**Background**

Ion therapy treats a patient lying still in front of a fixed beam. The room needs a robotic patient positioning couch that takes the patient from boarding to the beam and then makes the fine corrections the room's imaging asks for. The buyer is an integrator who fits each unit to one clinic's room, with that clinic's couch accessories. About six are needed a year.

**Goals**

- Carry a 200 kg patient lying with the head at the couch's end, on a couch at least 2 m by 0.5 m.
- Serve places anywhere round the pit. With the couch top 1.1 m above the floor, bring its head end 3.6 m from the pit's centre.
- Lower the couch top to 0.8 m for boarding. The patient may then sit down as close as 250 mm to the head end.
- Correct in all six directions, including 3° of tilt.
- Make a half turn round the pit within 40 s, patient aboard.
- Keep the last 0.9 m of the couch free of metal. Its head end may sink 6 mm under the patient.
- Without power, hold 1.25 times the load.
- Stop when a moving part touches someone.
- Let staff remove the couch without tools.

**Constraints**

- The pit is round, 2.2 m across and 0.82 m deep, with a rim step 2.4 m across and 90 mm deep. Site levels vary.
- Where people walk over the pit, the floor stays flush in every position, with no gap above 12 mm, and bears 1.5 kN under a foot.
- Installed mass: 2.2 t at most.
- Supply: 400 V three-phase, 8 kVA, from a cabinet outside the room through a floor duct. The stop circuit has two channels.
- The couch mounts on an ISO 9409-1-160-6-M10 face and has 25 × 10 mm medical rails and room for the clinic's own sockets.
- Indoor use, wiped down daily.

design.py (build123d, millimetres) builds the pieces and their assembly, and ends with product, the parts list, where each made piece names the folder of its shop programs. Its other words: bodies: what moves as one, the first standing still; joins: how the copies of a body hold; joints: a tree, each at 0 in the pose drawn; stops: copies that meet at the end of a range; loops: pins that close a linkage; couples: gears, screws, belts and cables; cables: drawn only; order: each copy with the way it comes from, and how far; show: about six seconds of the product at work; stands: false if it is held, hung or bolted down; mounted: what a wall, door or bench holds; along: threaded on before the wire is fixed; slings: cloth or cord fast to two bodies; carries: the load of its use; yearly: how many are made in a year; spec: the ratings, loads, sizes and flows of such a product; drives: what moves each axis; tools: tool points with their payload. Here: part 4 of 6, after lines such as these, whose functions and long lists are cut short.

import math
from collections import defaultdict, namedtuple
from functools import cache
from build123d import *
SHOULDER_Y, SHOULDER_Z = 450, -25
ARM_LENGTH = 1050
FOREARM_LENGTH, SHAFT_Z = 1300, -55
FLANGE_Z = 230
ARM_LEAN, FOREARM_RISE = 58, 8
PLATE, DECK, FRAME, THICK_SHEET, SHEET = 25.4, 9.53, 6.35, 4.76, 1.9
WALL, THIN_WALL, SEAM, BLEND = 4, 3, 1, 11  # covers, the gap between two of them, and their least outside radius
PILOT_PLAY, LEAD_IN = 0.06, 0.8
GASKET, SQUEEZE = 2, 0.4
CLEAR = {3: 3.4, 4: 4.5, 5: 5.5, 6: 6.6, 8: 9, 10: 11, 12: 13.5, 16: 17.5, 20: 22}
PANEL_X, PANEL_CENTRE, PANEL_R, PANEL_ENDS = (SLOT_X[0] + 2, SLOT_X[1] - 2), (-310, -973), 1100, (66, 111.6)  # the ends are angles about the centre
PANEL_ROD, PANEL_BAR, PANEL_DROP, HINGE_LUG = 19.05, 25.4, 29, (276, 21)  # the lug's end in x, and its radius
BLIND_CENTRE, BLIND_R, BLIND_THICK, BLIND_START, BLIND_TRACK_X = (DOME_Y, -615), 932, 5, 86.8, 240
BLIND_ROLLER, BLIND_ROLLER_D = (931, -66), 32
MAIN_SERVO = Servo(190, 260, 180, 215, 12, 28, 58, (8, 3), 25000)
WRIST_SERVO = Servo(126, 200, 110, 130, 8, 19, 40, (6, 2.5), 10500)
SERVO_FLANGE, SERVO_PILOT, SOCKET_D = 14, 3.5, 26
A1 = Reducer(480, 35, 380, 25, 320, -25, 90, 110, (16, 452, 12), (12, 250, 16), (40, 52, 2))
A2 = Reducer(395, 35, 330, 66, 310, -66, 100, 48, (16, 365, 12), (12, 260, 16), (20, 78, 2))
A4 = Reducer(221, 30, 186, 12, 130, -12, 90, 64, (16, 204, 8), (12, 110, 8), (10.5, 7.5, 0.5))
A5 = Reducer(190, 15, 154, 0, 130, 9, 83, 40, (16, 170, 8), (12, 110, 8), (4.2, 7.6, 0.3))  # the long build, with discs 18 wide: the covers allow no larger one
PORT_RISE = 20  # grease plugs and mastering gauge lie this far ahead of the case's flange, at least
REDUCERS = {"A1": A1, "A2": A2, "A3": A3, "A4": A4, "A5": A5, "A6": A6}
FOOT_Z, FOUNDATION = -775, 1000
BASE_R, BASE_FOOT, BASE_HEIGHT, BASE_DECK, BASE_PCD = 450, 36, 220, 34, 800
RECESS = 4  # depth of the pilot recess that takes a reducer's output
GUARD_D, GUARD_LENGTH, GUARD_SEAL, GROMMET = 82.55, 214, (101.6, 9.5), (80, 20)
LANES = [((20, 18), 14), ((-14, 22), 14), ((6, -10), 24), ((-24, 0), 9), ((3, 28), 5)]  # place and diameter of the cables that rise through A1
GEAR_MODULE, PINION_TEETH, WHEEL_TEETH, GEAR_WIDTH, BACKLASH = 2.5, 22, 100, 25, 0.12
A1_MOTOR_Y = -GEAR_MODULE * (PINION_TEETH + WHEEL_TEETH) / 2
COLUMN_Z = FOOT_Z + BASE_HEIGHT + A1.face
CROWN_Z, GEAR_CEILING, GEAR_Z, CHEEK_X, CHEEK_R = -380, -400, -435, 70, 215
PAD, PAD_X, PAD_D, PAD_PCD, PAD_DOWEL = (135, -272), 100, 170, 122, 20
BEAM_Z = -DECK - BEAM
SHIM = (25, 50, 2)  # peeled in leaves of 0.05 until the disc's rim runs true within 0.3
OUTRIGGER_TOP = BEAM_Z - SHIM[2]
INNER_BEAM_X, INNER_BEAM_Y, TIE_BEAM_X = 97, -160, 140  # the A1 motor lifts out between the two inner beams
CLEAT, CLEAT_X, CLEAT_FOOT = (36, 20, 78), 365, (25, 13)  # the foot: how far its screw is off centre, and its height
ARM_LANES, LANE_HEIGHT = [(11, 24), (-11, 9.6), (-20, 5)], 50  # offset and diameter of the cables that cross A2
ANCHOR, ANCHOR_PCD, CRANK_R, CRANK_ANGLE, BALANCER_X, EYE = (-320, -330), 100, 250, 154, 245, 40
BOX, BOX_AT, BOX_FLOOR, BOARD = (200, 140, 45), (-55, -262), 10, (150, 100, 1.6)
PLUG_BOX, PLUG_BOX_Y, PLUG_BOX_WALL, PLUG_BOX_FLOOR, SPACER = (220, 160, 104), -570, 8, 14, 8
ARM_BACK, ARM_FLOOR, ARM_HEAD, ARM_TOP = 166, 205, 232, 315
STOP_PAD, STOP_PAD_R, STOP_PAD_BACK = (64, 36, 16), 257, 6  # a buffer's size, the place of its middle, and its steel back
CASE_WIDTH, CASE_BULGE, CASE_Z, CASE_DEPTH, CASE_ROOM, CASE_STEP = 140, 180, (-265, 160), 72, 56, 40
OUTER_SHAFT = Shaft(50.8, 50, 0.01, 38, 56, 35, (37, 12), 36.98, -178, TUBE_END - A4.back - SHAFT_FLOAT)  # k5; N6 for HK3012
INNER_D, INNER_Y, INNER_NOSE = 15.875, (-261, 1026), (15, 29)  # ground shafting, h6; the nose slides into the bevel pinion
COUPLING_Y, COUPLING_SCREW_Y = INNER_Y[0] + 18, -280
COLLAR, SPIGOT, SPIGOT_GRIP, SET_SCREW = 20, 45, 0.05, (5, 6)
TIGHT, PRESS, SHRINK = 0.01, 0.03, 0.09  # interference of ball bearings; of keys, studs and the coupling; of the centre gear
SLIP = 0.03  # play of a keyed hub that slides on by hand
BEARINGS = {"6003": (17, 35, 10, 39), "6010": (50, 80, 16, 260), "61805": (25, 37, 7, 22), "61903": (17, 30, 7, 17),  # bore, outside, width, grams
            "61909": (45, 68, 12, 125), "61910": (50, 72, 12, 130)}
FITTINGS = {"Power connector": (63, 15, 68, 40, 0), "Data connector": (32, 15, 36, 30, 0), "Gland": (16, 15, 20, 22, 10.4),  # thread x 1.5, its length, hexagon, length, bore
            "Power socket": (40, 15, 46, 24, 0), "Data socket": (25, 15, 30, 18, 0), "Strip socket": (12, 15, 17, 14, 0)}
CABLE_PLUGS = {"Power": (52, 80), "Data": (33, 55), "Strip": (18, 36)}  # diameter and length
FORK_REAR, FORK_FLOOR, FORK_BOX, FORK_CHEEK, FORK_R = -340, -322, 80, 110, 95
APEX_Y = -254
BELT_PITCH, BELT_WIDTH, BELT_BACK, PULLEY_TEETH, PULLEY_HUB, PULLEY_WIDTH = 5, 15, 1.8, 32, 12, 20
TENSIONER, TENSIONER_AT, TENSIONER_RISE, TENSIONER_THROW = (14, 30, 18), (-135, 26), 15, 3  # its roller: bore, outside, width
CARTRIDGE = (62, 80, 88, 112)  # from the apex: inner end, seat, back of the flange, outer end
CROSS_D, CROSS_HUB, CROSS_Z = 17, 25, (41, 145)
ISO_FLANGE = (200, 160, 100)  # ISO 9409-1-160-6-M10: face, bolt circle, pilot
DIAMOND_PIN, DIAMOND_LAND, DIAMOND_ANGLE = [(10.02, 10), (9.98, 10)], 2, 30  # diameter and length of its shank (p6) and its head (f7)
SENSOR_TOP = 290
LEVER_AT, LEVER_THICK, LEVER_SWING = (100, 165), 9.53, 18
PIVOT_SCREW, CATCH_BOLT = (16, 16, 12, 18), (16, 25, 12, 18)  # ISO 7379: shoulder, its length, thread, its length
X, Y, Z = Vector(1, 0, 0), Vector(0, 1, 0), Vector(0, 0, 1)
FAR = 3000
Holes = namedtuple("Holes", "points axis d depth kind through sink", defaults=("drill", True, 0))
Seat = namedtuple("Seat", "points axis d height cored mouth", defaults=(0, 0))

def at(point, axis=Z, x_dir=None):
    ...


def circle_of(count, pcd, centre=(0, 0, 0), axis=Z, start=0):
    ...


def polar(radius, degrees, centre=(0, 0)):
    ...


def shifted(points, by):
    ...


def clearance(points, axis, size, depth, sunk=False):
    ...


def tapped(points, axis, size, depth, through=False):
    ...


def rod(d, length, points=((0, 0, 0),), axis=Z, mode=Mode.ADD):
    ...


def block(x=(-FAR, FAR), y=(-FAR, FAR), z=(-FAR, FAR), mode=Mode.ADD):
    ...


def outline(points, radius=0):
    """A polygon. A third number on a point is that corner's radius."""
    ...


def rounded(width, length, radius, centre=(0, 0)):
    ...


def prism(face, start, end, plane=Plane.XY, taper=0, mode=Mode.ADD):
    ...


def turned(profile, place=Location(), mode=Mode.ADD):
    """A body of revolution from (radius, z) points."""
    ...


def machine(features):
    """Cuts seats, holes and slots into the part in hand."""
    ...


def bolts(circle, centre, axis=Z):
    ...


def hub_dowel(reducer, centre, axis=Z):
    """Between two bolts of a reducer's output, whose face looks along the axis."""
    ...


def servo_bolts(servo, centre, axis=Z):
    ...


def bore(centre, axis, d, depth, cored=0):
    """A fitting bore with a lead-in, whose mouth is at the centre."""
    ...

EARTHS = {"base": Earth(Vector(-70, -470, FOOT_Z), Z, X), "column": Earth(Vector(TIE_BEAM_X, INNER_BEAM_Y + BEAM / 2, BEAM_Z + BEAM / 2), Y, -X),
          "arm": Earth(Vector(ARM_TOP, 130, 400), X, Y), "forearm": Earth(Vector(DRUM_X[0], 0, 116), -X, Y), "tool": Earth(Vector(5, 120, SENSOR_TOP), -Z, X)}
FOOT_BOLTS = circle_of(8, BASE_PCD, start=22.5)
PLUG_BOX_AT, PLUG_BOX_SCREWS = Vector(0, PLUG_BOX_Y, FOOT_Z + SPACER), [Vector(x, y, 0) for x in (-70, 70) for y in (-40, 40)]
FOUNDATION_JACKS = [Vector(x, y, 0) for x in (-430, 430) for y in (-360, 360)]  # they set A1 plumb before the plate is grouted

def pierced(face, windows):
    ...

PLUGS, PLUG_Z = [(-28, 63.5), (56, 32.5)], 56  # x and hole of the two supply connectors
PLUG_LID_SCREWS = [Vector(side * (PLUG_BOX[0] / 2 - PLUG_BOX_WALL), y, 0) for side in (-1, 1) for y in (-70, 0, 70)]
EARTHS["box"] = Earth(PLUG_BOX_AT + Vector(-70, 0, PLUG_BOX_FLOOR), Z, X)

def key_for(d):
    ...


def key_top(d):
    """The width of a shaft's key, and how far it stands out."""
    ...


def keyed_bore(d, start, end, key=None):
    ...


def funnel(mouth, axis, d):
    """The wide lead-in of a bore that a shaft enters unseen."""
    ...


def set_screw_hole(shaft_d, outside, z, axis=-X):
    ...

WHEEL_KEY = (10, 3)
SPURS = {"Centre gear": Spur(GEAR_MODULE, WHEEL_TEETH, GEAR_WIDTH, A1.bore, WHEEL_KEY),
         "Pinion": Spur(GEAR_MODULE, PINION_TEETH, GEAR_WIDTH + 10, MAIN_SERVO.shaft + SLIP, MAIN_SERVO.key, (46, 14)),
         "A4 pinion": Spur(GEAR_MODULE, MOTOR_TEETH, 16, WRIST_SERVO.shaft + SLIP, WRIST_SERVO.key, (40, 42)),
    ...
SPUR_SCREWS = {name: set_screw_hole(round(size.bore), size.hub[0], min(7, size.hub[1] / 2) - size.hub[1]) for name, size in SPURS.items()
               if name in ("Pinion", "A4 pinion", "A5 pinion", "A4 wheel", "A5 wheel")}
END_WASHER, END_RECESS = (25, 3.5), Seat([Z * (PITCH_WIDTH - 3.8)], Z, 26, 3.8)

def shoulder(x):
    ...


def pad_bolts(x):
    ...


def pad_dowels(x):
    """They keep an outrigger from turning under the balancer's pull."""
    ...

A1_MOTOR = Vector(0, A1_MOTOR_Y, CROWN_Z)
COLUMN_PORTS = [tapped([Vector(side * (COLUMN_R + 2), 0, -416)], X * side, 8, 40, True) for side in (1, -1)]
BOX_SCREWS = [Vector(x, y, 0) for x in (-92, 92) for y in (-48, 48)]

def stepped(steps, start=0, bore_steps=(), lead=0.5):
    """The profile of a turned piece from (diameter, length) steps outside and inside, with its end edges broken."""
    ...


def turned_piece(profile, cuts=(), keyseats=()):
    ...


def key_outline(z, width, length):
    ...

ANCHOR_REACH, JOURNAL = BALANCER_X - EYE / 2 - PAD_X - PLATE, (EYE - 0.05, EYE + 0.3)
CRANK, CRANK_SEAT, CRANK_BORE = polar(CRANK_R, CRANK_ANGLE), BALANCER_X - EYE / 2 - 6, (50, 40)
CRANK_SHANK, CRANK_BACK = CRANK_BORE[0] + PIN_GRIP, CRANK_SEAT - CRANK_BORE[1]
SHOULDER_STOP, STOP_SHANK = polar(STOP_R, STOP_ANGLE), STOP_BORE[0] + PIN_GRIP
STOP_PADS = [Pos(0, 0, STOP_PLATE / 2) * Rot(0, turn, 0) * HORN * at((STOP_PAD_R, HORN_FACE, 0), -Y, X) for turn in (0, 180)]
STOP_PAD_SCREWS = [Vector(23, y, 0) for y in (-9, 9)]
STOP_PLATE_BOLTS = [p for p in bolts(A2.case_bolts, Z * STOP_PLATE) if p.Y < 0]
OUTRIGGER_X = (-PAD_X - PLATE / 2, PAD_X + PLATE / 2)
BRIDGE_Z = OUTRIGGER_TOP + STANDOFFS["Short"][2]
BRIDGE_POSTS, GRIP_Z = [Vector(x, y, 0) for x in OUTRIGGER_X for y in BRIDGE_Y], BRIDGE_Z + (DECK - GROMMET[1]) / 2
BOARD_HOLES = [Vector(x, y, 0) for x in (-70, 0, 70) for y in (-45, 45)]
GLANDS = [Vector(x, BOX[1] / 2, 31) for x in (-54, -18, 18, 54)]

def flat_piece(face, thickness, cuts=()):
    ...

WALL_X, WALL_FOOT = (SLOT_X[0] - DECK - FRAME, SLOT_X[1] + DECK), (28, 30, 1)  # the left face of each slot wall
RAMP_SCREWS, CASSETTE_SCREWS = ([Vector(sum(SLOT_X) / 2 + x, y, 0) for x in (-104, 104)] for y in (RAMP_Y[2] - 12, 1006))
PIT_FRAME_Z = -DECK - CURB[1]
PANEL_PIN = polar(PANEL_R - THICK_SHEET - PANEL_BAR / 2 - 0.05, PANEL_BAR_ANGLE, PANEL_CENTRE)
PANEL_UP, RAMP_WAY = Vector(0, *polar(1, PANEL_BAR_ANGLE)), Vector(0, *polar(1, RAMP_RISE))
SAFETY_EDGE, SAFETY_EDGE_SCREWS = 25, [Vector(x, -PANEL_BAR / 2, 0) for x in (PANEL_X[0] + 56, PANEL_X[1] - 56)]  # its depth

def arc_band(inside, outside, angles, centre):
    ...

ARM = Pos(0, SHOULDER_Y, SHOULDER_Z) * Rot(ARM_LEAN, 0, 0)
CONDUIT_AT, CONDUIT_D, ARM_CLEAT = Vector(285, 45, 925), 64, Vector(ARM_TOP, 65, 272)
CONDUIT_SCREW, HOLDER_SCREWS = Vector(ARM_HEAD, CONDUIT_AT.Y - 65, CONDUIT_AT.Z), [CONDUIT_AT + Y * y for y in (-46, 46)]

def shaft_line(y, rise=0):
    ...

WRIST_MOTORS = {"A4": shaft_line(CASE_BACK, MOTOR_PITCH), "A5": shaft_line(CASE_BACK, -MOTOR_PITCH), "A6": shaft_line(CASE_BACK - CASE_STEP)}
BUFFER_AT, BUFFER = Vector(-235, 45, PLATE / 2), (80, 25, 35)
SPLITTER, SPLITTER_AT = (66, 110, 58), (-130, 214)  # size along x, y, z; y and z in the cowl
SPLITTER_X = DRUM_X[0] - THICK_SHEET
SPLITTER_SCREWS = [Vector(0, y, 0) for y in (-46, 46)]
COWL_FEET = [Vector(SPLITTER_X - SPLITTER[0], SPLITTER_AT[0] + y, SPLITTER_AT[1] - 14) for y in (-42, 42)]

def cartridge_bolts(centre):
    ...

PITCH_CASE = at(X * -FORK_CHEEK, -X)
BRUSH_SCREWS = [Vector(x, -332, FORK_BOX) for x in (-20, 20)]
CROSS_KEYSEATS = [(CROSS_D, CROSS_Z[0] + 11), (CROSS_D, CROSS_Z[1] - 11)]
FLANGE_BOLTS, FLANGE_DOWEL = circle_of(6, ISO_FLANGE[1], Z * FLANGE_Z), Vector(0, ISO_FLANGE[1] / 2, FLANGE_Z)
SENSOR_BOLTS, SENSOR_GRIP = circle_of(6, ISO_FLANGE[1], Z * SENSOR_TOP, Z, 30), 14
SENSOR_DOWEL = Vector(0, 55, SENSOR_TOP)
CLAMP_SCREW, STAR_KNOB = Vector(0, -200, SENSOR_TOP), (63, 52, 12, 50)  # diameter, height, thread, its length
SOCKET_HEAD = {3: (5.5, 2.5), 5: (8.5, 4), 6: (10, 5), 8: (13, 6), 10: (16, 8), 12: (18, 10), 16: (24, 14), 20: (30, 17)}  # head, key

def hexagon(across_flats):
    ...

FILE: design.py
def screw(head, d, length, key, key_depth, neck=0):
    top = head[-1][1]
    with BuildPart() as part:
        turned([(0, -length), (d / 2 - 0.5, -length), (d / 2, 0.5 - length), (d / 2, -neck), *head, (0, top)])
        prism(hexagon(key), top - key_depth, top, mode=Mode.SUBTRACT)
    return part.part


def cap_screw(d, length):
    head, key = SOCKET_HEAD[d]
    return screw([(head / 2, 0), (head / 2, 0.9 * d), (head / 2 - 0.09 * d, d)], d, length, key, 0.55 * d)


def button_screw(d, length):
    head = {5: 9.5, 6: 10.5, 8: 14}[d]
    return screw([(head / 2, 0), (head / 2, 0.08 * d), (0.4 * head, 0.33 * d), (0.21 * head, 0.55 * d)], d, length, d - 2.5, 0.35 * d)


def sunk_screw(d, length):
    return screw([(1.12 * d, 0)], d, length, d - 2, 0.4 * d, 0.62 * d)


def tapping_screw(d, length):
    return screw([(4, 0), (4, 2), (2.6, 3.5)], d, length, 3, 1.9)


def set_screw(d, length):
    return screw([(d / 2 - 0.4, 0)], d, length, d / 2, 0.4 * d, 0.4)


def shoulder_screw(shoulder_d, length, d, thread):
    """ISO 7379; z = 0 is the shoulder that seats."""
    head, top = math.ceil(1.5 * shoulder_d), length + 0.7 * shoulder_d
    return screw([(shoulder_d / 2, 0), (shoulder_d / 2, length), (head / 2, length), (head / 2, top)], d, thread, shoulder_d / 2, 0.4 * shoulder_d)


def sleeve(inside, outside, length):
    return turned_piece([(inside / 2, 0), (outside / 2, 0), (outside / 2, length), (inside / 2, length)])


def circlip(groove, free_edge, thick):
    """An open ring, as it sits in its groove; its eyes are left out"""
    with BuildPart() as part:
        add(sleeve(*sorted((groove.d, free_edge)), thick))
        block((0, FAR), (-1.5, 1.5), mode=Mode.SUBTRACT)
    return part.part


def make_end_washer():
    d, thick = END_WASHER
    return turned_piece(stepped([(d, thick)], lead=0.3), [clearance([Z * thick], Z, 5, thick, sunk=True)])


def dowel(d, length):
    return turned_piece(stepped([(d, length)], lead=d / 10))


def make_flange_dowel():
    """A diamond pin: its two lands clock the next piece, and along the flange's radius, its y, it is relieved."""
    (_, shank), (d, head) = DIAMOND_PIN
    land = math.sqrt(d ** 2 - DIAMOND_LAND ** 2) / 2
    flats = [(x, DIAMOND_LAND / 2 + (land - abs(x)) * math.tan(math.radians(DIAMOND_ANGLE))) for x in (-land - 1, 0, land + 1)]
    with BuildPart() as part:
        turned(stepped(DIAMOND_PIN, lead=1))
        for turn in (0, 180):
            prism(Rot(0, 0, turn) * outline([*flats, (d, d), (-d, d)]), shank, shank + head, mode=Mode.SUBTRACT)
    return part.part


def standoff(d, across_flats, length, stud):
    with BuildPart() as part:
        prism(hexagon(across_flats), 0, length)
        rod(d, stud, axis=-Z)
        rod(d, min(2.5 * d, length - 2), [Z * length], -Z, Mode.SUBTRACT)
    return part.part


def parallel_key(key):
    with BuildPart() as part:
        prism(key_outline(0, key.width, key.length - 0.2), 0, key.height, Plane.YZ)
    return part.part


def bearing_ring(inside, outside, width, inner):
    """One ring of a ball bearing; the row of balls is drawn as a rib on the inner ring."""
    middle, rib, play = (inside + outside) / 4, (outside - inside) / 12, 0 if inner else 0.03
    race = [(middle + play, width), (middle + play, 0.7 * width + play), (middle + rib + play, 0.7 * width + play),
            (middle + rib + play, 0.3 * width - play), (middle + play, 0.3 * width - play), (middle + play, 0)]
    seat = (inside if inner else outside) / 2
    return turned_piece([(seat, 0), (seat, width), *race])


def servo_sockets(servo):
    """The mouths of the power and the resolver socket, which face the flange."""
    return [Vector(x, servo.square / 2 + SOCKET_D / 2 + 2, -0.42 * servo.length) for x in (-20, 20)]


def servo_stator(servo):
    half, body = servo.square / 2, -0.72 * servo.length
    corner = servo.pcd / math.sqrt(2) - 1.2 * SOCKET_HEAD[servo.screw][0] - half
    quarter = [(half, corner), (corner, half)]
    section = outline([tuple(Vector(p).rotate(Axis.Z, 90 * k))[:2] for k in range(4) for p in quarter])
    with BuildPart() as part:
        block((-half, half), (-half, half), (-SERVO_FLANGE, 0))
        rod(servo.pcd + 3 * servo.screw, SERVO_FLANGE, axis=-Z, mode=Mode.INTERSECT)
        prism(section, -SERVO_FLANGE, body)
        turned(stepped([(0.84 * servo.square, servo.length + body)], -servo.length, lead=4))  # brake and resolver
        rod(servo.pilot - PILOT_PLAY, SERVO_PILOT)
        for mouth in servo_sockets(servo):
            block((mouth.X - 12, mouth.X + 12), (half - 1, mouth.Y), (body + 2, body + 26))
        rod(SOCKET_D, 0.3 * servo.length, servo_sockets(servo), -Z)
        turned(rotor_profile(servo, 0.05), mode=Mode.SUBTRACT)
        machine([clearance(servo_bolts(servo, Z * 0), Z, servo.screw, SERVO_FLANGE)])
    return part.part


def rotor_profile(servo, play=0):
    shaft, core, back = servo.shaft / 2 + play, 0.25 * servo.square + play, -0.65 * servo.length - play
    return [(0, back), (core, back), (core, play - 25), (shaft, play - 25), (shaft, servo.reach - 1), (shaft - 1, servo.reach), (0, servo.reach)]


def add_key(d, z, key, length):
    prism(key_outline(z, key[0] - 0.02, length), d / 2 - 2, d / 2 + key[1], Plane.YZ)


def servo_rotor(servo):
    with BuildPart() as part:
        turned(rotor_profile(servo))
        add_key(servo.shaft, servo.reach / 2 + 2, servo.key, servo.reach - 12)
    return part.part


def main_bearing(reducer, play=0):
    """The line between case and output; the main bearing is drawn as a rib."""
    radius, middle = reducer.hub / 2 - PILOT_PLAY / 2 + play, (reducer.tail + reducer.face) / 2
    return [(radius, middle - 12 - play), (radius + 4, middle - 12 - play), (radius + 4, middle + 12 + play), (radius, middle + 12 + play)]


def reducer_port(reducer, way):
    """A tapped hole through the side of the case, ahead of the main bearing: for a grease plug along x, for the mastering gauge along -y."""
    z = max((reducer.tail + reducer.face) / 2 + 18, reducer.thick + PORT_RISE)
    return tapped([way * (reducer.body / 2) + Z * z], way, 8, (reducer.body - reducer.hub) / 2 + 0.5, True)


def case_holes(reducer):
    points, size = bolts(reducer.case_bolts, Z * 0), reducer.case_bolts[2]
    return tapped(points, -Z, size, reducer.thick, True) if reducer is A4 else clearance(points, -Z, size, reducer.thick)


def reducer_case(reducer):
    body, front, race = (reducer.body - PILOT_PLAY) / 2, reducer.face - RECESS - 1, main_bearing(reducer, 0.05)
    spigot = [(body, -reducer.back), (body, 0)] if reducer.back else []
    holes = [case_holes(reducer), *[reducer_port(reducer, way) for way in (X, -X, -Y)]]
    return turned_piece([(race[0][0], -reducer.back), *spigot, (reducer.flange / 2, 0), (reducer.flange / 2, reducer.thick), (body, reducer.thick),
                         (body, front), (race[0][0], front), *race[::-1]], holes)


def make_mastering_gauge():
    """A probe presses its sprung pin onto the reducer's output; the axis is at its zero where the pin sinks deepest into the notch."""
    return turned_piece([(0, -9), (1.5, -7.5), (3.5, -7.5), (4, -7), (4, 0), (3, 0), (3, -3), (1.5, -3), (1.5, -0.5), (0, -0.5)])


def hub_holes(reducer):
    points, size = bolts(reducer.hub_bolts, Z * reducer.face), reducer.hub_bolts[2]
    return clearance(points, Z, size, reducer.face - reducer.tail) if reducer is A5 else tapped(points, Z, size, 2.2 * size)


def reducer_output(reducer):
    race, hole = main_bearing(reducer), reducer.bore / 2 + 0.05
    centre = [(hole, reducer.face)] if reducer in (A1, A4) else [(0, reducer.face), (0, reducer.face - 10), (hole, reducer.face - 10)]
    groove = [(hole, 28.05), (hole + 2, 28.05), (hole + 2, 19.95), (hole, 19.95)]
    rim, gauge = race[0][0], reducer_port(reducer, -Y).points[0].Z
    with BuildPart() as part:
        turned([(hole, reducer.tail), (rim, reducer.tail), *race, (rim, reducer.face), *centre, *groove])
        machine([hub_holes(reducer), Holes([hub_dowel(reducer, Z * reducer.face)], Z, 8, 10)])
        prism(outline([(0, 1.5 - rim), (-2.5, -1 - rim), (2.5, -1 - rim)]), gauge - 3, gauge + 3, mode=Mode.SUBTRACT)  # mastering notch
    return part.part


def input_profile(reducer, steps, start, bore_d=0):
    body = 20 - start - sum(length for _, length in steps)
    return stepped([*steps, (reducer.bore, body), (reducer.bore + 4, 8), (reducer.bore, 4)], start, [(bore_d, 32 - start)] if bore_d else ())


def make_a1_reducer_input():
    start = COLUMN_Z - GEAR_Z - GEAR_WIDTH
    with BuildPart() as part:
        turned(input_profile(A1, [(A1.bore + SHRINK, GEAR_WIDTH), (A1.bore + 12, 4)], start, GUARD_D + 6))
        add_key(A1.bore, start + GEAR_WIDTH / 2, WHEEL_KEY, GEAR_WIDTH - 3)
    return part.part


def socket_input(reducer, servo, flange_z):
    with BuildPart() as part:
        turned(input_profile(reducer, [], flange_z + 6))
        keyed_bore(servo.shaft + SLIP, flange_z, flange_z + servo.reach + 2, servo.key)
    return part.part


def make_a4_reducer_input():
    with BuildPart() as part:
        turned(input_profile(A4, [], -A4.back, 38))
        keyed_bore(OUTER_SHAFT.journal + 0.04, -A4.back, OUTER_SHAFT.length - A4.back + 1)
        machine([funnel(Z * -A4.back, -Z, OUTER_SHAFT.journal)])
    return part.part


def shaft_input(reducer, steps, start, cuts=()):
    with BuildPart() as part:
        turned(input_profile(reducer, steps, start))
        add_key(CROSS_D, start + 11, key_top(CROSS_D), key_for(CROSS_D).length)
        machine(cuts)
    return part.part


# HTD 5M; the pulleys' teeth and the belt's are not drawn
PULLEY_D = round(PULLEY_TEETH * BELT_PITCH / math.pi - 1.14, 2)
WHEEL_COLLAR, COUPLING_D = CROSS_D + 2 * SET_SCREW[1], 40
WHEEL_SCREW, PULLEY_SCREW = set_screw_hole(CROSS_D, WHEEL_COLLAR, 56), set_screw_hole(CROSS_D, PULLEY_D, PULLEY_HUB + PULLEY_WIDTH / 2)
HUB_SCREWS = {**SPUR_SCREWS, "Large bevel wheel": WHEEL_SCREW, "Small bevel wheel": WHEEL_SCREW, "Flanged wrist pulley": PULLEY_SCREW, "Plain wrist pulley": PULLEY_SCREW,
              "Coupling": set_screw_hole(WRIST_SERVO.shaft, COUPLING_D, COUPLING_Y - COUPLING_SCREW_Y, -Y)}


def pulley(flanged):
    """The hub stands on z = 0. One of the two has no flanges, so that the belt slides on."""
    rim = [(PULLEY_D + 5, 1.5), (PULLEY_D, PULLEY_WIDTH - 3), (PULLEY_D + 5, 1.5)] if flanged else [(PULLEY_D, PULLEY_WIDTH)]
    with BuildPart() as part:
        turned(stepped([(CROSS_HUB, PULLEY_HUB), *rim]))
        keyed_bore(CROSS_D + SLIP, 0, PULLEY_HUB + PULLEY_WIDTH)
        machine([PULLEY_SCREW])
    return part.part


def belt(*wheels):
    """It runs anticlockwise round (centre, diameter) wheels; a roller on its back has a negative diameter."""
    with BuildPart() as part:
        for grown, mode in ((BELT_BACK, Mode.ADD), (0.03, Mode.SUBTRACT)):
            spans = []
            for (a, d), (b, e) in zip(wheels, wheels[1:] + wheels[:1]):
                turn = math.degrees(math.atan2(b[1] - a[1], b[0] - a[0]) - math.acos((d - e) / 2 / math.dist(a, b)))
                spans.append(Edge.make_line(polar(d / 2 + grown, turn, a), polar(e / 2 + grown, turn, b)))
            wraps = [Edge.make_tangent_arc(span @ 1, span % 1, onward @ 0) for span, onward in zip(spans, spans[1:] + spans[:1])]
            prism(Face(Wire.combine(spans + wraps)[0]), -BELT_WIDTH / 2, BELT_WIDTH / 2, mode=mode)
    return part.part


def make_wrist_belt():
    return belt(((APEX_Y, 0), PULLEY_D), ((0, 0), PULLEY_D), (TENSIONER_AT, -TENSIONER[1] - 2 * BELT_BACK - 0.06))


def make_tensioner_hub():
    """An eccentric: turned about its screw, it takes up 1.5 mm of the belt's length."""
    with BuildPart() as part:
        add(Pos(0, 0, TENSIONER_RISE) * bearing_ring(*TENSIONER, inner=True))
        rod(20, TENSIONER_RISE + TENSIONER[2])
        machine([Seat([Vector(TENSIONER_THROW, 0, 20)], Z, 11, 20), clearance([X * TENSIONER_THROW], -Z, 6, 20)])
    return part.part


LARGE_MITRE, SMALL_MITRE = (3, 28, 14), (2.5, 20, 10)  # module, teeth, face width
MITRE_ROOM = 41  # from the apex to the floor of the large gears' recess


def mitre_gear(size, bore_d, hub_d, back, wheel=False):
    """A straight bevel gear of 45 degrees with its apex at the origin and its hub toward +z. A wheel has a gap over its key, and a set screw."""
    module, teeth, width = size
    distance = module * teeth / math.sqrt(2)
    toe, along, out = 1 - width / distance, Vector(1, 0, 1).normalized(), Vector(1, 0, -1).normalized()
    root = along * distance - out * (1.25 * module)
    flank = [(-1.6 * module, 0.92 * module), (0, 0.73 * module), (0.95 * module, 0.3 * module)]  # height above the pitch cone, half thickness

    def tooth_section(share):
        sides = [[(along * distance + out * h + Y * (side * t)) * share for h, t in flank] for side in (1, -1)]
        ends = [Edge.make_line(sides[0][k], sides[1][k]) for k in (0, 2)]
        return Face(Wire.combine([Edge.make_three_point_arc(*side) for side in sides] + ends)[0])

    tooth = Solid.make_loft([tooth_section(share).outer_wire() for share in (toe + 0.005, 0.995)], True)
    heel, front = root - out * 3, root * toe - out * 1.5
    with BuildPart() as part:
        turned([(0, front.Z), (front.X, front.Z), (root.X * toe, root.Z * toe), (root.X, root.Z), (heel.X, heel.Z), (heel.X - 5, heel.Z + 3),
                (hub_d / 2, heel.Z + 3), (hub_d / 2, back), (0, back)])
        with PolarLocations(0, teeth, 180 / teeth * wheel):
            add(tooth)
        if size is LARGE_MITRE:
            rod(52, MITRE_ROOM, mode=Mode.SUBTRACT)  # room for the small pair, which shares the apex
        if wheel:
            rod(WHEEL_COLLAR, 11, [Z * (WHEEL_SCREW.points[0].Z - 5.5)])
        keyed_bore(bore_d, 0, back)
        machine([WHEEL_SCREW] * wheel)
    return part.part


def bevel_pinion(size, shaft_d, shoulder_d, bearing, back):
    """It stays in the wrist, in a bearing on its hub, and the keyed end of its drive shaft slides into it."""
    inside, _, width, _ = BEARINGS[bearing]
    with BuildPart() as part:
        add(mitre_gear(size, shaft_d + SLIP, shoulder_d, back))
        turned([((inside + TIGHT) / 2, back - width), (shoulder_d, back - width), (shoulder_d, back), (inside / 2 - 0.5, back), ((inside + TIGHT) / 2, back - 0.5)], mode=Mode.SUBTRACT)
        machine([funnel(Z * back, Z, shaft_d)])
        if size is LARGE_MITRE:
            _, seat, depth, _ = BEARINGS["61805"]
            machine([bore(Z * MITRE_ROOM, -Z, seat - TIGHT, depth), Holes([Z * MITRE_ROOM], -Z, seat - 3, depth + 1)])
    return part.part


def make_coupling():
    """Rigid, so that the motor's bearing keeps the inner shaft in place."""
    length = CASE_DEPTH + CASE_STEP - 59
    with BuildPart() as part:
        turned(stepped([(COUPLING_D, length)]))
        keyed_bore(INNER_D - PRESS, 0, 18.5)
        keyed_bore(WRIST_SERVO.shaft + SLIP, 18.5, length, WRIST_SERVO.key)
        machine([HUB_SCREWS["Coupling"]])
    return part.part


CRANK_POINT = (ARM * Pos(BALANCER_X, *CRANK)).position
ANCHOR_POINT = Vector(BALANCER_X, *ANCHOR)
BARREL, PISTON_ROD = (100, 50, 500), (36, 505)  # diameter, start and end of the barrel; diameter and length of the rod


def balancer_eye():
    """The ball of its spherical plain bearing is drawn in one with it."""
    rod(2 * EYE + 6, EYE - 10, [X * (5 - EYE / 2)], X)
    rod(EYE + 8, EYE, [X * (-EYE / 2)], X)
    rod(EYE + 0.02, EYE, [X * (-EYE / 2)], X, Mode.SUBTRACT)


def make_balancer_cylinder():
    d, start, end = BARREL
    with BuildPart() as part:
        turned(stepped([(36, start - 25), (d, end - start)], 25, lead=3))
        turned([(0, 0), (11, 0), (11, 90), (0, 90)], at(Z * 110, X + Y, Z))
        turned([(0, 55), (42, 55, 35), (42, 215, 35), (0, 215)], Pos(*polar(96, 45)))  # gas accumulator
        balancer_eye()
        turned([(0, 65), (30, 65), (30, end - 55), (PISTON_ROD[0] / 2 + 0.04, end - 55), (PISTON_ROD[0] / 2 + 0.04, end), (0, end)], mode=Mode.SUBTRACT)
    return part.part


def make_balancer_rod():
    d, length = PISTON_ROD
    with BuildPart() as part:
        turned(stepped([(59.9, 30), (d, length - 55)], -length))
        balancer_eye()
    return part.part


BLIND_X, CASSETTE_MOUTH, CASSETTE_TOP, SLAT = (WALL_X[0] + FRAME + 1, WALL_X[1] - 1), 988, 38, 25
# The cassette stays clear of the arm's cover while a buffer of A2 gives way.
CASSETTE = [(978, 0), (997, 0), (997, 32), (995, CASSETTE_TOP), (984, CASSETTE_TOP), (954, 13), (884, -52, 30), (884, -112, 45), (978, -112, 45)]  # its roller hangs under the disc

def blind_leader(play=0):
    """The apron's backing, from the cassette's mouth to its last turn on the spring roller; the room for more turns is left out"""
    left, right = BLIND_X[0] + WALL - play, BLIND_X[1] - WALL + play
    mouth, roller = (CASSETTE_MOUTH, CASSETTE_TOP + 1), polar(BLIND_ROLLER_D / 2 + 1, -15, BLIND_ROLLER)
    with BuildPart() as part:
        prism(outline([(y + side * (0.8 + play), z) for side in (1, -1) for y, z in (mouth, roller)[::side]]), left, right, Plane.YZ)
        rod(BLIND_ROLLER_D + 4 + 2 * play, right - left, [(left, *BLIND_ROLLER)], X)
        rod(BLIND_ROLLER_D, right, [(0, *BLIND_ROLLER)], X, Mode.SUBTRACT)
    return part.part


def make_blind_cassette():
    with BuildPart() as part:
        prism(outline(CASSETTE), *BLIND_X, Plane.YZ)
        add(blind_leader(0.5), mode=Mode.SUBTRACT)
        block(PANEL_X, (CASSETTE[1][0], CASSETTE_SCREWS[0].Y + 12), (0, WALL))
        rod(CLEAR[5], WALL, CASSETTE_SCREWS, mode=Mode.SUBTRACT)
    return part.part


def make_blind():
    """The apron of aluminium slats that closes the slot in front of the arm, which draws it along its rails by a T-shaped runner."""
    centre, outer = BLIND_CENTRE, BLIND_R + BLIND_THICK
    last = math.degrees(math.asin((CASSETTE_TOP - 10 - centre[1]) / BLIND_R))
    count = round(math.radians(BLIND_START - last) * BLIND_R / SLAT)
    turns = [BLIND_START + (last - BLIND_START) * k / count for k in range(count + 1)]
    with BuildPart() as part:
        prism(arc_band(BLIND_R, outer, (last, BLIND_START), centre), *BLIND_X, Plane.YZ)
        for turn in turns[1:-1]:
            groove = [polar(outer + rise, turn + step, centre) for rise, step in ((1, 0.14), (-2, 0), (1, -0.14))]
            prism(outline(groove), *BLIND_X, Plane.YZ, mode=Mode.SUBTRACT)
        block(z=(-FAR, CASSETTE_TOP), mode=Mode.SUBTRACT)
        add(blind_leader())
        with Locations(ARM * Pos(BLIND_TRACK_X, 236.6, 243)):
            Box(4, 16, 5, align=(Align.CENTER, Align.MIN, Align.CENTER))
            Box(28, 4, 5, align=(Align.CENTER, Align.MAX, Align.CENTER))
    return part.part


SAFETY_EDGE_HOLES = tapped(SAFETY_EDGE_SCREWS, Y, 5, 11)


def make_safety_edge():
    """A hollow rubber profile with a contact strip in it, on an aluminium rail; its top is flush with the tail panel."""
    foot, low, high = -PANEL_BAR / 2, -PANEL_BAR / 2, PANEL_BAR / 2 + THICK_SHEET
    with BuildPart() as part:
        prism(outline([(foot, low), (foot, high), (foot - SAFETY_EDGE, high, 12), (foot - SAFETY_EDGE, low, 12)]), *PANEL_X, Plane.YZ)
        machine([SAFETY_EDGE_HOLES])
    return part.part


CASTER_HEIGHT, CASTER_BALL, CASTER_STUD = -2 * DECK - PIT_FRAME_Z, 19, (8, 9)


def caster_ball(play=0):
    with BuildPart() as part:
        with Locations(Z * (CASTER_HEIGHT - CASTER_BALL / 2)):
            Sphere(CASTER_BALL / 2 + play)
    return part.part


def make_caster_cup():
    with BuildPart() as part:
        turned(stepped([CASTER_STUD, (29, CASTER_HEIGHT - 4)], -CASTER_STUD[1]))
        prism(hexagon(30), 0, 8)
        add(caster_ball(0.05), mode=Mode.SUBTRACT)
    return part.part


def make_peel_shim():
    return flat_piece(pierced(rounded(*SHIM[:2], 2), [((0, 0), CLEAR[12])]), SHIM[2])


def make_cable_clamp():
    return flat_piece(pierced(Face(Wire.make_circle(GROMMET[0] / 2 + 0.5)), LANES), GROMMET[1])


def make_cable_cleat():
    (width, length, height), (reach, foot) = CLEAT, CLEAT_FOOT
    with BuildPart() as part:
        prism(rounded(width, length, 3), 0, height)
        prism(rounded(reach, length, 3, (reach - 3, 0)), 0, foot)
        machine([clearance([X * reach], -Z, 6, foot), *[Holes([Vector(0, length / 2, LANE_HEIGHT - offset)], Y, d, length) for offset, d in ARM_LANES]])
    return part.part


HOLDER_EAR, HOLDER_HOLES = 13, tapped(HOLDER_SCREWS, X, 5, 14)


def conduit_holder(side):
    """Its foot (-1) and its cap (1): the hose is laid in with its cables and plugs."""
    (x, y, z), half = CONDUIT_AT, 12
    with BuildPart() as part:
        rod(CONDUIT_D + 16, 2 * half, [CONDUIT_AT - Z * half])
        block((ARM_HEAD, ARM_HEAD + 20), (CONDUIT_SCREW.Y - 8, y + 6), (z - half, z + half))
        block((x - 20, x + HOLDER_EAR), (y - 53, y + 53), (z - half, z + half))
        block((x, side * FAR), mode=Mode.INTERSECT)
        machine([Seat([CONDUIT_AT], Z, CONDUIT_D + 1, half), Holes([CONDUIT_AT], Z, CONDUIT_D - 8, half)])
        machine([clearance(HOLDER_SCREWS, -X, 5, HOLDER_EAR)] if side > 0 else [HOLDER_HOLES, clearance([CONDUIT_SCREW], -X, 6, 20)])
    return part.part


SPLITTER_HOLES = [tapped(SPLITTER_SCREWS, X, 5, 14), tapped([p - Vector(SPLITTER_X, *SPLITTER_AT) for p in COWL_FEET], -X, 5, 14)]


def make_harness_splitter():
    with BuildPart() as part:
        prism(rounded(*SPLITTER[1:], 8), 0, -SPLITTER[0], Plane.YZ)
        machine(SPLITTER_HOLES)
    return part.part


def make_buffer():
    with BuildPart() as part:
        prism(rounded(*BUFFER[:2], 4), 0, BUFFER[2])
        machine([Seat([Vector(-20, 0, 12)], Z, 15, BUFFER[2]), clearance([X * -20], -Z, 8, 12)])
    return part.part


def make_shoulder_buffer():
    with BuildPart() as part:
        prism(rounded(*STOP_PAD[:2], 2), 0, STOP_PAD[2])
        machine([Seat(shifted(STOP_PAD_SCREWS, Z * STOP_PAD_BACK), Z, 11, STOP_PAD[2]), clearance(STOP_PAD_SCREWS, -Z, 6, STOP_PAD_BACK)])
    return part.part


def make_star_knob():
    """DIN 6336 with a long hub; z = 0 is the face that bears."""
    d, height, thread, length = STAR_KNOB
    with BuildPart() as part:
        turned(stepped([(thread, length), (26, height - 20), (d, 20)], -length, lead=1))
        rod(16, height, circle_of(7, d + 4), mode=Mode.SUBTRACT)
    return part.part


SENSOR_HOLES, SENSOR_SOCKET = tapped(SENSOR_BOLTS, Z, 10, 22), Vector(0, 1 - ISO_FLANGE[0] / 2, SENSOR_TOP - 24)


def make_load_sensor():
    profile = stepped([(ISO_FLANGE[2] - 0.04, 5), (ISO_FLANGE[0], SENSOR_TOP - FLANGE_Z), (49.9, 6)], FLANGE_Z - 5, lead=1)
    return turned_piece(profile, [SENSOR_HOLES, Seat([Z * (FLANGE_Z + 1)], -Z, 92, 7), Seat(shifted(FLANGE_BOLTS, Z * 20), Z, 18, 45), clearance(FLANGE_BOLTS, -Z, 10, 20),
                                  Holes([FLANGE_DOWEL], -Z, 10.03, 11), Holes([SENSOR_DOWEL], Z, 10, 10),
                                  Seat([SENSOR_SOCKET], -Y, 18, 2), Holes([SENSOR_SOCKET], -Y, SENSOR_PLUG[0][0], SENSOR_PLUG[0][1] + 2)])


def panel_fitting(thread, reach, across_flats, length, bore_d):
    """A gland or a round connector; its thread goes through a wall that lies under z = 0."""
    with BuildPart() as part:
        turned(stepped([(thread, reach), (thread + 2, length)], -reach))
        prism(hexagon(across_flats), 0, 4)
        if bore_d:
            rod(bore_d, reach + length, [Z * -reach], mode=Mode.SUBTRACT)
    return part.part


PLUG_GAP = 5  # from the wall to a plug's coupling nut


def plug_thread(kind):
    """The diameter and the length by which a plug screws onto its socket."""
    thread, _, _, length, _ = FITTINGS[f"{kind} socket"]
    return thread + 2, length - PLUG_GAP


def cable_plug(kind):
    (d, length), (barrel, depth) = CABLE_PLUGS[kind], plug_thread(kind)
    return turned_piece(stepped([(d, depth + 6), (0.8 * d, length - depth - 6)], lead=1), [Holes([Z * 0], -Z, barrel, depth)])


SENSOR_PLUG, RING_PLUG = ((12, 9), (15, 38)), ((5, 5), (8, 10))  # thread and body, each by diameter and length


def small_plug(size):
    return turned_piece(stepped(size, -size[0][1]))


def lock_nut(thread, across_flats):
    return flat_piece(pierced(hexagon(across_flats), [((0, 0), thread)]), 5)


def grommet(hole_d, wall):
    """A push-in rubber bush; its hole lies under z = 0."""
    return turned_piece(stepped([(hole_d + 0.6, 8), (hole_d + 5, 3)], -8, [(hole_d - 2 * wall, 11)]))


EARTH_LUG = (22, 1, 7)  # length, thickness, barrel


def make_earth_lug():
    length, thick, barrel = EARTH_LUG
    with BuildPart() as part:
        rod(10, thick)
        block((0, length - 2), (-3, 3), (0, thick))
        rod(barrel - 0.4, 10, [(length, 0, barrel / 2)], -X)
        rod(5.3, thick, mode=Mode.SUBTRACT)
    return part.part


def make_disc_spring_stack():
    """Four discs in series, squeezed from 8.6 to the room between plate and lever: 1.6 kN."""
    inside, outside, thick, height = 8.15, 15.75, 1.25, PIVOT_SCREW[1] - LEVER_THICK
    lower = [(outside - 0.6, 0), (outside, 0), (outside, thick), (inside + 0.5, height / 4), (outside, height / 2 - thick)]
    hollow = [(inside, height / 4 + thick), (inside, height / 4 - thick)]
    upper = [(r, height - z) for r, z in (hollow + lower)[::-1]]
    return turned_piece(hollow + lower + upper + [(outside - 0.5, height / 2)])


SLIP_RING, SLIP_RING_Y, SLIP_RING_R, SLIP_RING_GRIP, SLIP_RING_SLIT = (A4.body - PILOT_PLAY, 218, 12), 941, 102, 7, 0.2
SLIP_RING_HOLES = [tapped([Vector(-SLIP_RING_R, SLIP_RING_SLIT / 2, SLIP_RING[2] / 2)], -Y, 3, 11), tapped([Y * SLIP_RING_R], -Z, RING_PLUG[0][0], RING_PLUG[0][1] + 2)]


def make_slip_ring():
    """One of two like halves, which two screws clamp on the A4 reducer's case: it is changed with the wrist in place."""
    with BuildPart() as part:
        add(sleeve(*SLIP_RING))
        block(y=(SLIP_RING_SLIT / 2, FAR), mode=Mode.INTERSECT)
        head = Vector(SLIP_RING_R, SLIP_RING_GRIP, SLIP_RING[2] / 2)
        machine([*SLIP_RING_HOLES, clearance([head], Y, 3, SLIP_RING_GRIP), Seat([head], Y, 6.5, 50)])
    return part.part


def make_brush_block():
    """On the fork; its brushes run on the face of the slip ring."""
    face = SLIP_RING_Y + SLIP_RING[2] - FOREARM_LENGTH
    with BuildPart() as part:
        block((-28, 28), (face + 7, face + 23), (FORK_BOX, FORK_BOX + 4))
        block((-12, 12), (face + 2, face + 23), (FORK_BOX, FORK_BOX + 27))
        rod(2.5, 2, [(0, face, z) for z in (95, 98.5, 102, 105.5)], Y)
        machine([clearance(BRUSH_SCREWS, -Z, 5, 4)])
    return part.part


def push_in_cap():
    return turned_piece(stepped([(20.6, 6), (25, 3)], -6))


# ================================================================ Assembly, in its order
HERE = Location()
ROOM = Pos(0, 0, PLATE - FOOT_Z)
FOREARM = ARM * Pos(0, 0, ARM_LENGTH) * Rot(FOREARM_RISE - ARM_LEAN, 0, 0)
FORK = FOREARM * Pos(shaft_line(FOREARM_LENGTH))
TOOL = FORK * Rot(-FOREARM_RISE, 0, 0)
PLACES, BODIES, JOINS, STANDARD = defaultdict(list), defaultdict(list, base=[]), [], {}
SCREW_KINDS = {"Cap": "ISO4762 M", "Button": "ISO7380 M", "Sunk": "ISO10642 M", "Set": "ISO4026 M", "Tapping": "TAPPING "}


class Link:
    """A body, and the frame that its pieces are placed in. Each call records copies and gives steps of the order."""

    def __init__(self, body, frame):
        self.body, self.frame = body, ROOM * frame

    def within(self, place):
        return Link(self.body, ROOM.inverse() * self.frame * place)

    def point(self, point):
        return list((self.frame * Pos(Vector(point))).position)

    def way(self, direction):
        return list(Vector(self.point(Vector(direction).normalized())) - self.frame.position)

    def put(self, piece, places=HERE, way=Z, travel=60, join=None, **how):
        names = []
        for place in places if isinstance(places, list) else [places]:
            PLACES[piece].append(self.frame * place)
            names.append(f"{piece}-{len(PLACES[piece])}")
            if join:
                JOINS.append([names[-1], last(join[0]), join[1]])
        BODIES[self.body] += names
        return [{"put": names, **(how or {"from": self.way(way), "travel": travel})}]

    def fit(self, piece, points, axis, travel=30, join=None):
        return self.put(piece, [at(p, axis) for p in points], axis, travel, join)

    def screws(self, d, length, points, axis, kind="Cap", well=0, lot=99):
        """They go in by lots, each down a well of the given depth."""
        name = f"{kind} screw {d}x{length}"
        STANDARD[name] = f"{SCREW_KINDS[kind]}{d}x{length}"
        return [step for k in range(0, len(points), lot) for step in self.fit(name, points[k:k + lot], axis, length + well + 2)]

    def bulkhead(self, piece, points, axis, wall):
        return self.put(piece, [at(p, axis, X) for p in points], axis, 20) + self.put(f"{piece} nut", [at(Vector(p) - axis * wall, -axis, X) for p in points], -axis, 10)

    def key(self, shaft, place, seat):
        d, z = seat
        return self.put(f"Key {key_for(d).width}", place * Pos(d / 2 - key_for(d).depth, 0, z), place.x_axis.direction, 6, (shaft, "press"))

    def hub(self, piece, place, way, well=0, join=None):
        """A keyed hub, and the set screw that holds it along its shaft."""
        hole = HUB_SCREWS[piece]
        sunk = hole.depth - 0.5 - SET_SCREW[1]
        head = place * at(hole.points[0] - hole.axis * sunk, hole.axis)
        return self.put(piece, place, way, 55, join) + self.screws(*SET_SCREW, [head.position], head.z_axis.direction, "Set", sunk + well)

    def plugs(self, ports):
        """One to fill a gear room with grease, the other to vent and drain it."""
        return [step for port in ports for step in self.fit("Grease plug", shifted(port.points, port.axis * -1), port.axis, 12)]

    def earth(self):
        point, axis, way = EARTHS[self.body]
        return self.put("Earth lug", at(point, axis, way), axis, 15) + self.screws(5, 10, [point + axis * EARTH_LUG[1]], axis, "Button")

    def cleat(self, point, axis, foot):
        return self.put("Cable cleat", at(point, axis, foot), axis, 20) + self.screws(6, 20, [point + foot * CLEAT_FOOT[0] + axis * CLEAT_FOOT[1]], axis, well=CLEAT[2])

    def group(self, name, way, travel, *steps):
        return [{"group": name, "steps": sum(steps, [])}, {"put": [f"@{name}"], "from": self.way(way), "travel": travel}]


def last(piece):
    return piece if piece[-1].isdigit() and "-" in piece else f"{piece}-{len(PLACES[piece])}"


def together(*steps):
    return [{**steps[0][0], "put": [name for step in steps for name in step[0]["put"]]}]


base, column, arm = Link("base", HERE), Link("column", HERE), Link("arm", ARM)
forearm, fork, swing, tool = Link("forearm", FOREARM), Link("fork", FORK), Link("swing", TOOL), Link("tool", TOOL)
a1_input, a1_rotor, a2_rotor = (Link(name, HERE) for name in ("A1 input", "A1 rotor", "A2 rotor"))
a3_rotor, a4_rotor, a5_rotor, a4_shaft, a5_shaft, a6_shaft = (Link(name, FOREARM) for name in ("A3 rotor", "A4 rotor", "A5 rotor", "A4 shaft", "A5 shaft", "A6 shaft"))
a5_cross, a6_cross, a5_input = (Link(name, FORK) for name in ("A5 cross shaft", "A6 cross shaft", "A5 input"))
a6_side, a6_input, lever = Link("A6 side shaft", TOOL), Link("A6 input", TOOL * Rot(0, 0, 180 / SMALL_MITRE[1])), Link("lever", TOOL)
roller, idlers = Link("A6 tensioner", FORK), [Link(f"A5 {which} idler", FORK * PITCH_CASE) for which in ("rear", "front")]
cylinder, piston = Link("cylinder", HERE), Link("piston", HERE)
panel, bar = Link("panel", HERE), Link("panel", at((0, *PANEL_PIN), PANEL_UP, X))


def fit_reducer(name, place, case, output, drive, way, travel):
    """It gets its plugs, its mastering gauge and its dowel on the bench."""
    reducer, shell, hub = REDUCERS[name], case.within(place), output.within(place)
    gauge = Vector(0, -reducer.hub / 2 - 9.5, reducer_port(reducer, -Y).points[0].Z)
    return case.group(f"{name} unit", way, travel,
                      together(*[link.put(f"{name} reducer {part}", place) for link, part in ((case, "case"), (output, "output"), (drive, "input"))]),
                      shell.plugs([reducer_port(reducer, side) for side in (X, -X)]), shell.fit("Mastering gauge", [gauge], -Y, 35),
                      hub.fit("Dowel", [hub_dowel(reducer, Z * (reducer.face - 10))], Z, 15, (f"{name} reducer output", "press")))


def fit_motor(kind, stator, rotor, point, axis, sockets, turn=0):
    """A motor whose shaft points along the axis, with its sockets toward the given side."""
    return together(stator.put(f"{kind} motor stator", at(point, axis, sockets.cross(axis)), -axis, 90),
                    rotor.put(f"{kind} motor rotor", at(point, axis) * Rot(0, 0, turn)))


def motor_screws(link, servo, point, axis, length):
    return link.screws(servo.screw, length, servo_bolts(servo, point - axis * SERVO_FLANGE, axis), -axis)


def fit_bearing(name, place, housing, shaft, way, outer=None, inner=None):
    return together(housing.put(f"Bearing {name} outer", place, way, 50, outer and (outer, "press")),
                    shaft.put(f"Bearing {name} inner", place, join=inner and (inner, "press")))


def fit_cartridge(housing, shaft, centre, axis, wheel):
    place = at(centre, axis)
    spindle = shaft.group(f"{shaft.body} with bearing", axis, 90, shaft.put("Cross shaft", place),
                          fit_bearing("6003", place * Pos(0, 0, CARTRIDGE[3] - 10), housing, shaft, axis, inner="Cross shaft"))
    steps = housing.group(f"{shaft.body} cartridge", axis, 110, housing.put("Cartridge", place), spindle,
                          fit_bearing("6003", place * Pos(0, 0, CARTRIDGE[0] + 4), housing, shaft, -axis, inner="Cross shaft"),
                          *[shaft.key("Cross shaft", place, seat) for seat in CROSS_KEYSEATS], shaft.hub(wheel, place, -axis))
    JOINS.extend([f"Bearing 6003 outer-{len(PLACES['Bearing 6003 outer']) - k}", last("Cartridge"), "press"] for k in (0, 1))
    return steps + housing.screws(6, 20, cartridge_bolts(centre + axis * CARTRIDGE[2]), axis)


def stub_places(shaft):
    return at(shaft_line(shaft.rear), -Y), at(shaft_line(shaft.front), Y)


def fit_drive_shaft(link, name, shaft, needle, ends):
    """A tube shrunk onto a stub at each end, and the needle bearings that carry the next shaft inside it."""
    steps = link.put(f"{name} shaft", at(shaft_line(shaft.rear + COLLAR), Y))
    for place in stub_places(shaft):
        steps += link.put(f"{name} stub", place, place.z_axis.direction, SPIGOT + 10, (f"{name} shaft", "press"))
    for k, place in enumerate(stub_places(shaft)[:ends], 1):
        steps += link.put(needle, place * Pos(0, 0, shaft.length - shaft.needle[1]), place.z_axis.direction, 20, (f"{name} stub-{k}", "press"))
    return link.group(f"{name} drive shaft", Y, 1300, steps)


def fit_geared_motor(axis, rotor):
    point = WRIST_MOTORS[axis]
    return forearm.group(f"{axis} motor", -Y, 90, fit_motor("Wrist", forearm, rotor, point, Y, -X),
                         rotor.hub(f"{axis} pinion", at(point + Y * (6 + SPURS[f"{axis} pinion"].hub[1]), Y), Y)
                         ) + motor_screws(forearm, WRIST_SERVO, point, Y, 25)


def in_yz(x):
    return Plane.YZ.offset(x).location


RESOLVER_BOX = Plane((-PAD_X - PLATE, *BOX_AT), -Y, -X).location
BALANCER_WAY = (CRANK_POINT - ANCHOR_POINT).normalized()


def build_pedestal():
    """Column and reducer are bolted together on the bench, the base goes on from below, and the whole onto its plate."""
    guard, box, stud = Z * (FOOT_Z + BASE_HEIGHT - BASE_DECK), Link("base", Pos(PLUG_BOX_AT)), EARTHS["box"]
    wall, rim = PLUG_BOX[1] / 2, PLUG_BOX[2]
    return sum([
        base.put("Foundation plate", Pos(0, 0, FOOT_Z)), base.screws(16, 40, shifted(FOUNDATION_JACKS, Z * (FOOT_Z - PLATE + 40)), Z, "Set"),
        base.group("pedestal", Z, 100,
                   column.put("Column"), column.plugs(COLUMN_PORTS), column.put("Guard seal", Pos(0, 0, GEAR_CEILING), -Z, 90, ("Column", "press")),
                   column.group("A1 reducer", -Z, 90, fit_reducer("A1", at(Z * COLUMN_Z, -Z), column, base, a1_input, -Z, 90),
                                a1_input.put("Centre gear", Pos(0, 0, GEAR_Z), Z, 40, ("A1 reducer input", "press"))),
                   column.screws(12, 55, bolts(A1.case_bolts, Z * (COLUMN_Z - A1.thick)), -Z),
                   base.group("base", -Z, 200, base.put("Base", Pos(0, 0, FOOT_Z)),
                              base.put("Cable guard", Pos(guard), Z, 50, ("Base", "glue")),
                              *[base.fit("Guard grommet", [guard + Z * rise], way, 15, ("Cable guard", "press")) for rise, way in ((0, -Z), (GUARD_LENGTH, Z))]),
                   base.screws(16, 60, bolts(A1.hub_bolts, guard), -Z)),
        base.screws(20, 60, shifted(FOOT_BOLTS, Z * (FOOT_Z + BASE_FOOT)), Z),
        base.earth(),
        box.fit("Spacer", shifted(PLUG_BOX_SCREWS, Z * -SPACER), Z),
        box.group("connector box", Z, 120, box.put("Connector box"),
                  *[box.bulkhead(name, [(x, -wall, PLUG_Z)], -Y, PLUG_BOX_WALL) for name, (x, _) in zip(FITTINGS, PLUGS)],
                  box.put("Cable clamp", at((0, wall - (PLUG_BOX_WALL + GROMMET[1]) / 2, PLUG_Z), Y, X), Y, 30, ("Connector box", "press")),
                  base.put("Earth lug", at(*stud), Z, rim), base.screws(5, 10, [stud.point + Z * EARTH_LUG[1]], Z, "Button", rim)),
        box.screws(6, 30, shifted(PLUG_BOX_SCREWS, Z * PLUG_BOX_FLOOR), Z, well=rim),
        box.put("Connector gasket", Pos(0, 0, rim)), box.put("Connector lid", Pos(0, 0, rim + GASKET - SQUEEZE)),
        box.screws(5, 16, shifted(PLUG_LID_SCREWS, Z * (rim + GASKET - SQUEEZE + THICK_SHEET)), Z, "Button"),
        column.group("A1 motor", Z, 90, fit_motor("Main", column, a1_rotor, A1_MOTOR, -Z, Y),
                     a1_rotor.hub("Pinion", at(Vector(0, A1_MOTOR_Y, GEAR_Z + GEAR_WIDTH + 7), -Z), -Z)),
        motor_screws(column, MAIN_SERVO, A1_MOTOR, -Z, 30)], [])


def fit_outrigger(side):
    return (column.fit("Pad dowel", pad_dowels(side * (PAD_X - 20)), X * side, 25, ("Column", "press"))
            + column.put("Outrigger", in_yz(OUTRIGGER_X[side > 0] - PLATE / 2), X * side) + column.screws(12, 45, pad_bolts(side * (PAD_X + PLATE)), X * side))


def build_shoulder():
    eye_end = BALANCER_X - EYE / 2 + JOURNAL[1]
    box, stop = Link("column", RESOLVER_BOX), Link("column", Pos(shoulder(0)) * in_yz(CHEEK_X + A2.thick))
    buffers = [stop.within(pad) for pad in STOP_PADS]
    return sum([
        fit_reducer("A2", at(shoulder(CHEEK_X), X), column, Link("arm", Pos(shoulder(0)) * Rot(ARM_LEAN, 0, 0) * Pos(-shoulder(0))), a2_rotor, X, 160),
        column.screws(12, 55, [p for p in bolts(A2.case_bolts, shoulder(CHEEK_X + A2.thick), X) if p.Z > SHOULDER_Z], X),
        stop.group("shoulder stop", Z, 80, stop.put("Stop plate"),
                   *[pad.put("Shoulder buffer", travel=20) + pad.screws(6, 20, shifted(STOP_PAD_SCREWS, Z * STOP_PAD_BACK), Z, well=STOP_PAD[2]) for pad in buffers]),
        stop.screws(12, 90, STOP_PLATE_BOLTS, Z),
        fit_motor("Main", column, a2_rotor, shoulder(-CHEEK_X), X, -Y),
        motor_screws(column, MAIN_SERVO, shoulder(-CHEEK_X), X, 30),
        fit_outrigger(-1), column.fit("Anchor tie", [(0, *ANCHOR)], X), column.screws(10, 45, circle_of(6, ANCHOR_PCD, (-PAD_X - PLATE, *ANCHOR), X, 30), -X), fit_outrigger(1),
        build_carrier(), column.earth(), column.cleat(Vector(CLEAT_X, INNER_BEAM_Y, BEAM_Z), -Z, X),
        column.fit("Anchor pin", [(PAD_X + PLATE, *ANCHOR)], X),
        column.screws(10, 60, circle_of(6, ANCHOR_PCD, (PAD_X + PLATE + 16, *ANCHOR), X, 30), X),
        column.fit("Short standoff", shifted(BRIDGE_POSTS, Z * OUTRIGGER_TOP), Z), column.put("Harness bridge", Pos(0, 0, BRIDGE_Z)),
        column.screws(6, 20, shifted(BRIDGE_POSTS, Z * (BRIDGE_Z + DECK)), Z), column.fit("Cable clamp", [Z * GRIP_Z], Z, join=("Harness bridge", "press")),
        arm.group("upper arm", X, 80, arm.put("Upper arm"), arm.fit("Crank pin", [(CRANK_SEAT, *CRANK)], X, 45, ("Upper arm", "press")),
                  arm.fit("Pin washer", [(CRANK_BACK, *CRANK)], -X), arm.screws(10, 25, [(CRANK_BACK - 4, *CRANK)], -X),
                  arm.fit("Shoulder stop pin", [(ARM_BACK, *SHOULDER_STOP)], -X, 55, ("Upper arm", "press"))),
        arm.screws(16, 60, bolts(A2.hub_bolts, X * ARM_FLOOR, X), X, well=110, lot=3), arm.earth(), arm.cleat(ARM_CLEAT, X, Y),
        together(cylinder.put("Balancer cylinder", at(ANCHOR_POINT, BALANCER_WAY, X), X, 160), piston.put("Balancer rod", at(CRANK_POINT, BALANCER_WAY, X))),
        *[link.fit("Pin washer", [(eye_end, *pin)], X) + link.screws(10, 25, [(eye_end + 4, *pin)], X) for link, pin in ((column, ANCHOR), (arm, CRANK))],
        box.group("resolver box", Z, 40, box.put("Resolver box"), box.bulkhead("Gland", GLANDS, Y, 8),
                  box.fit("Board standoff", shifted(BOARD_HOLES, Z * BOX_FLOOR), Z, 45), box.put("Resolver board", Pos(0, 0, BOX_FLOOR + 8)),
                  box.screws(3, 6, shifted(BOARD_HOLES, Z * (BOX_FLOOR + 8 + BOARD[2])), Z)),
        box.put("Box lid", Pos(0, 0, BOX[2])),
        box.screws(5, 55, shifted(BOX_SCREWS, Z * (BOX[2] + SHEET)), Z)], [])
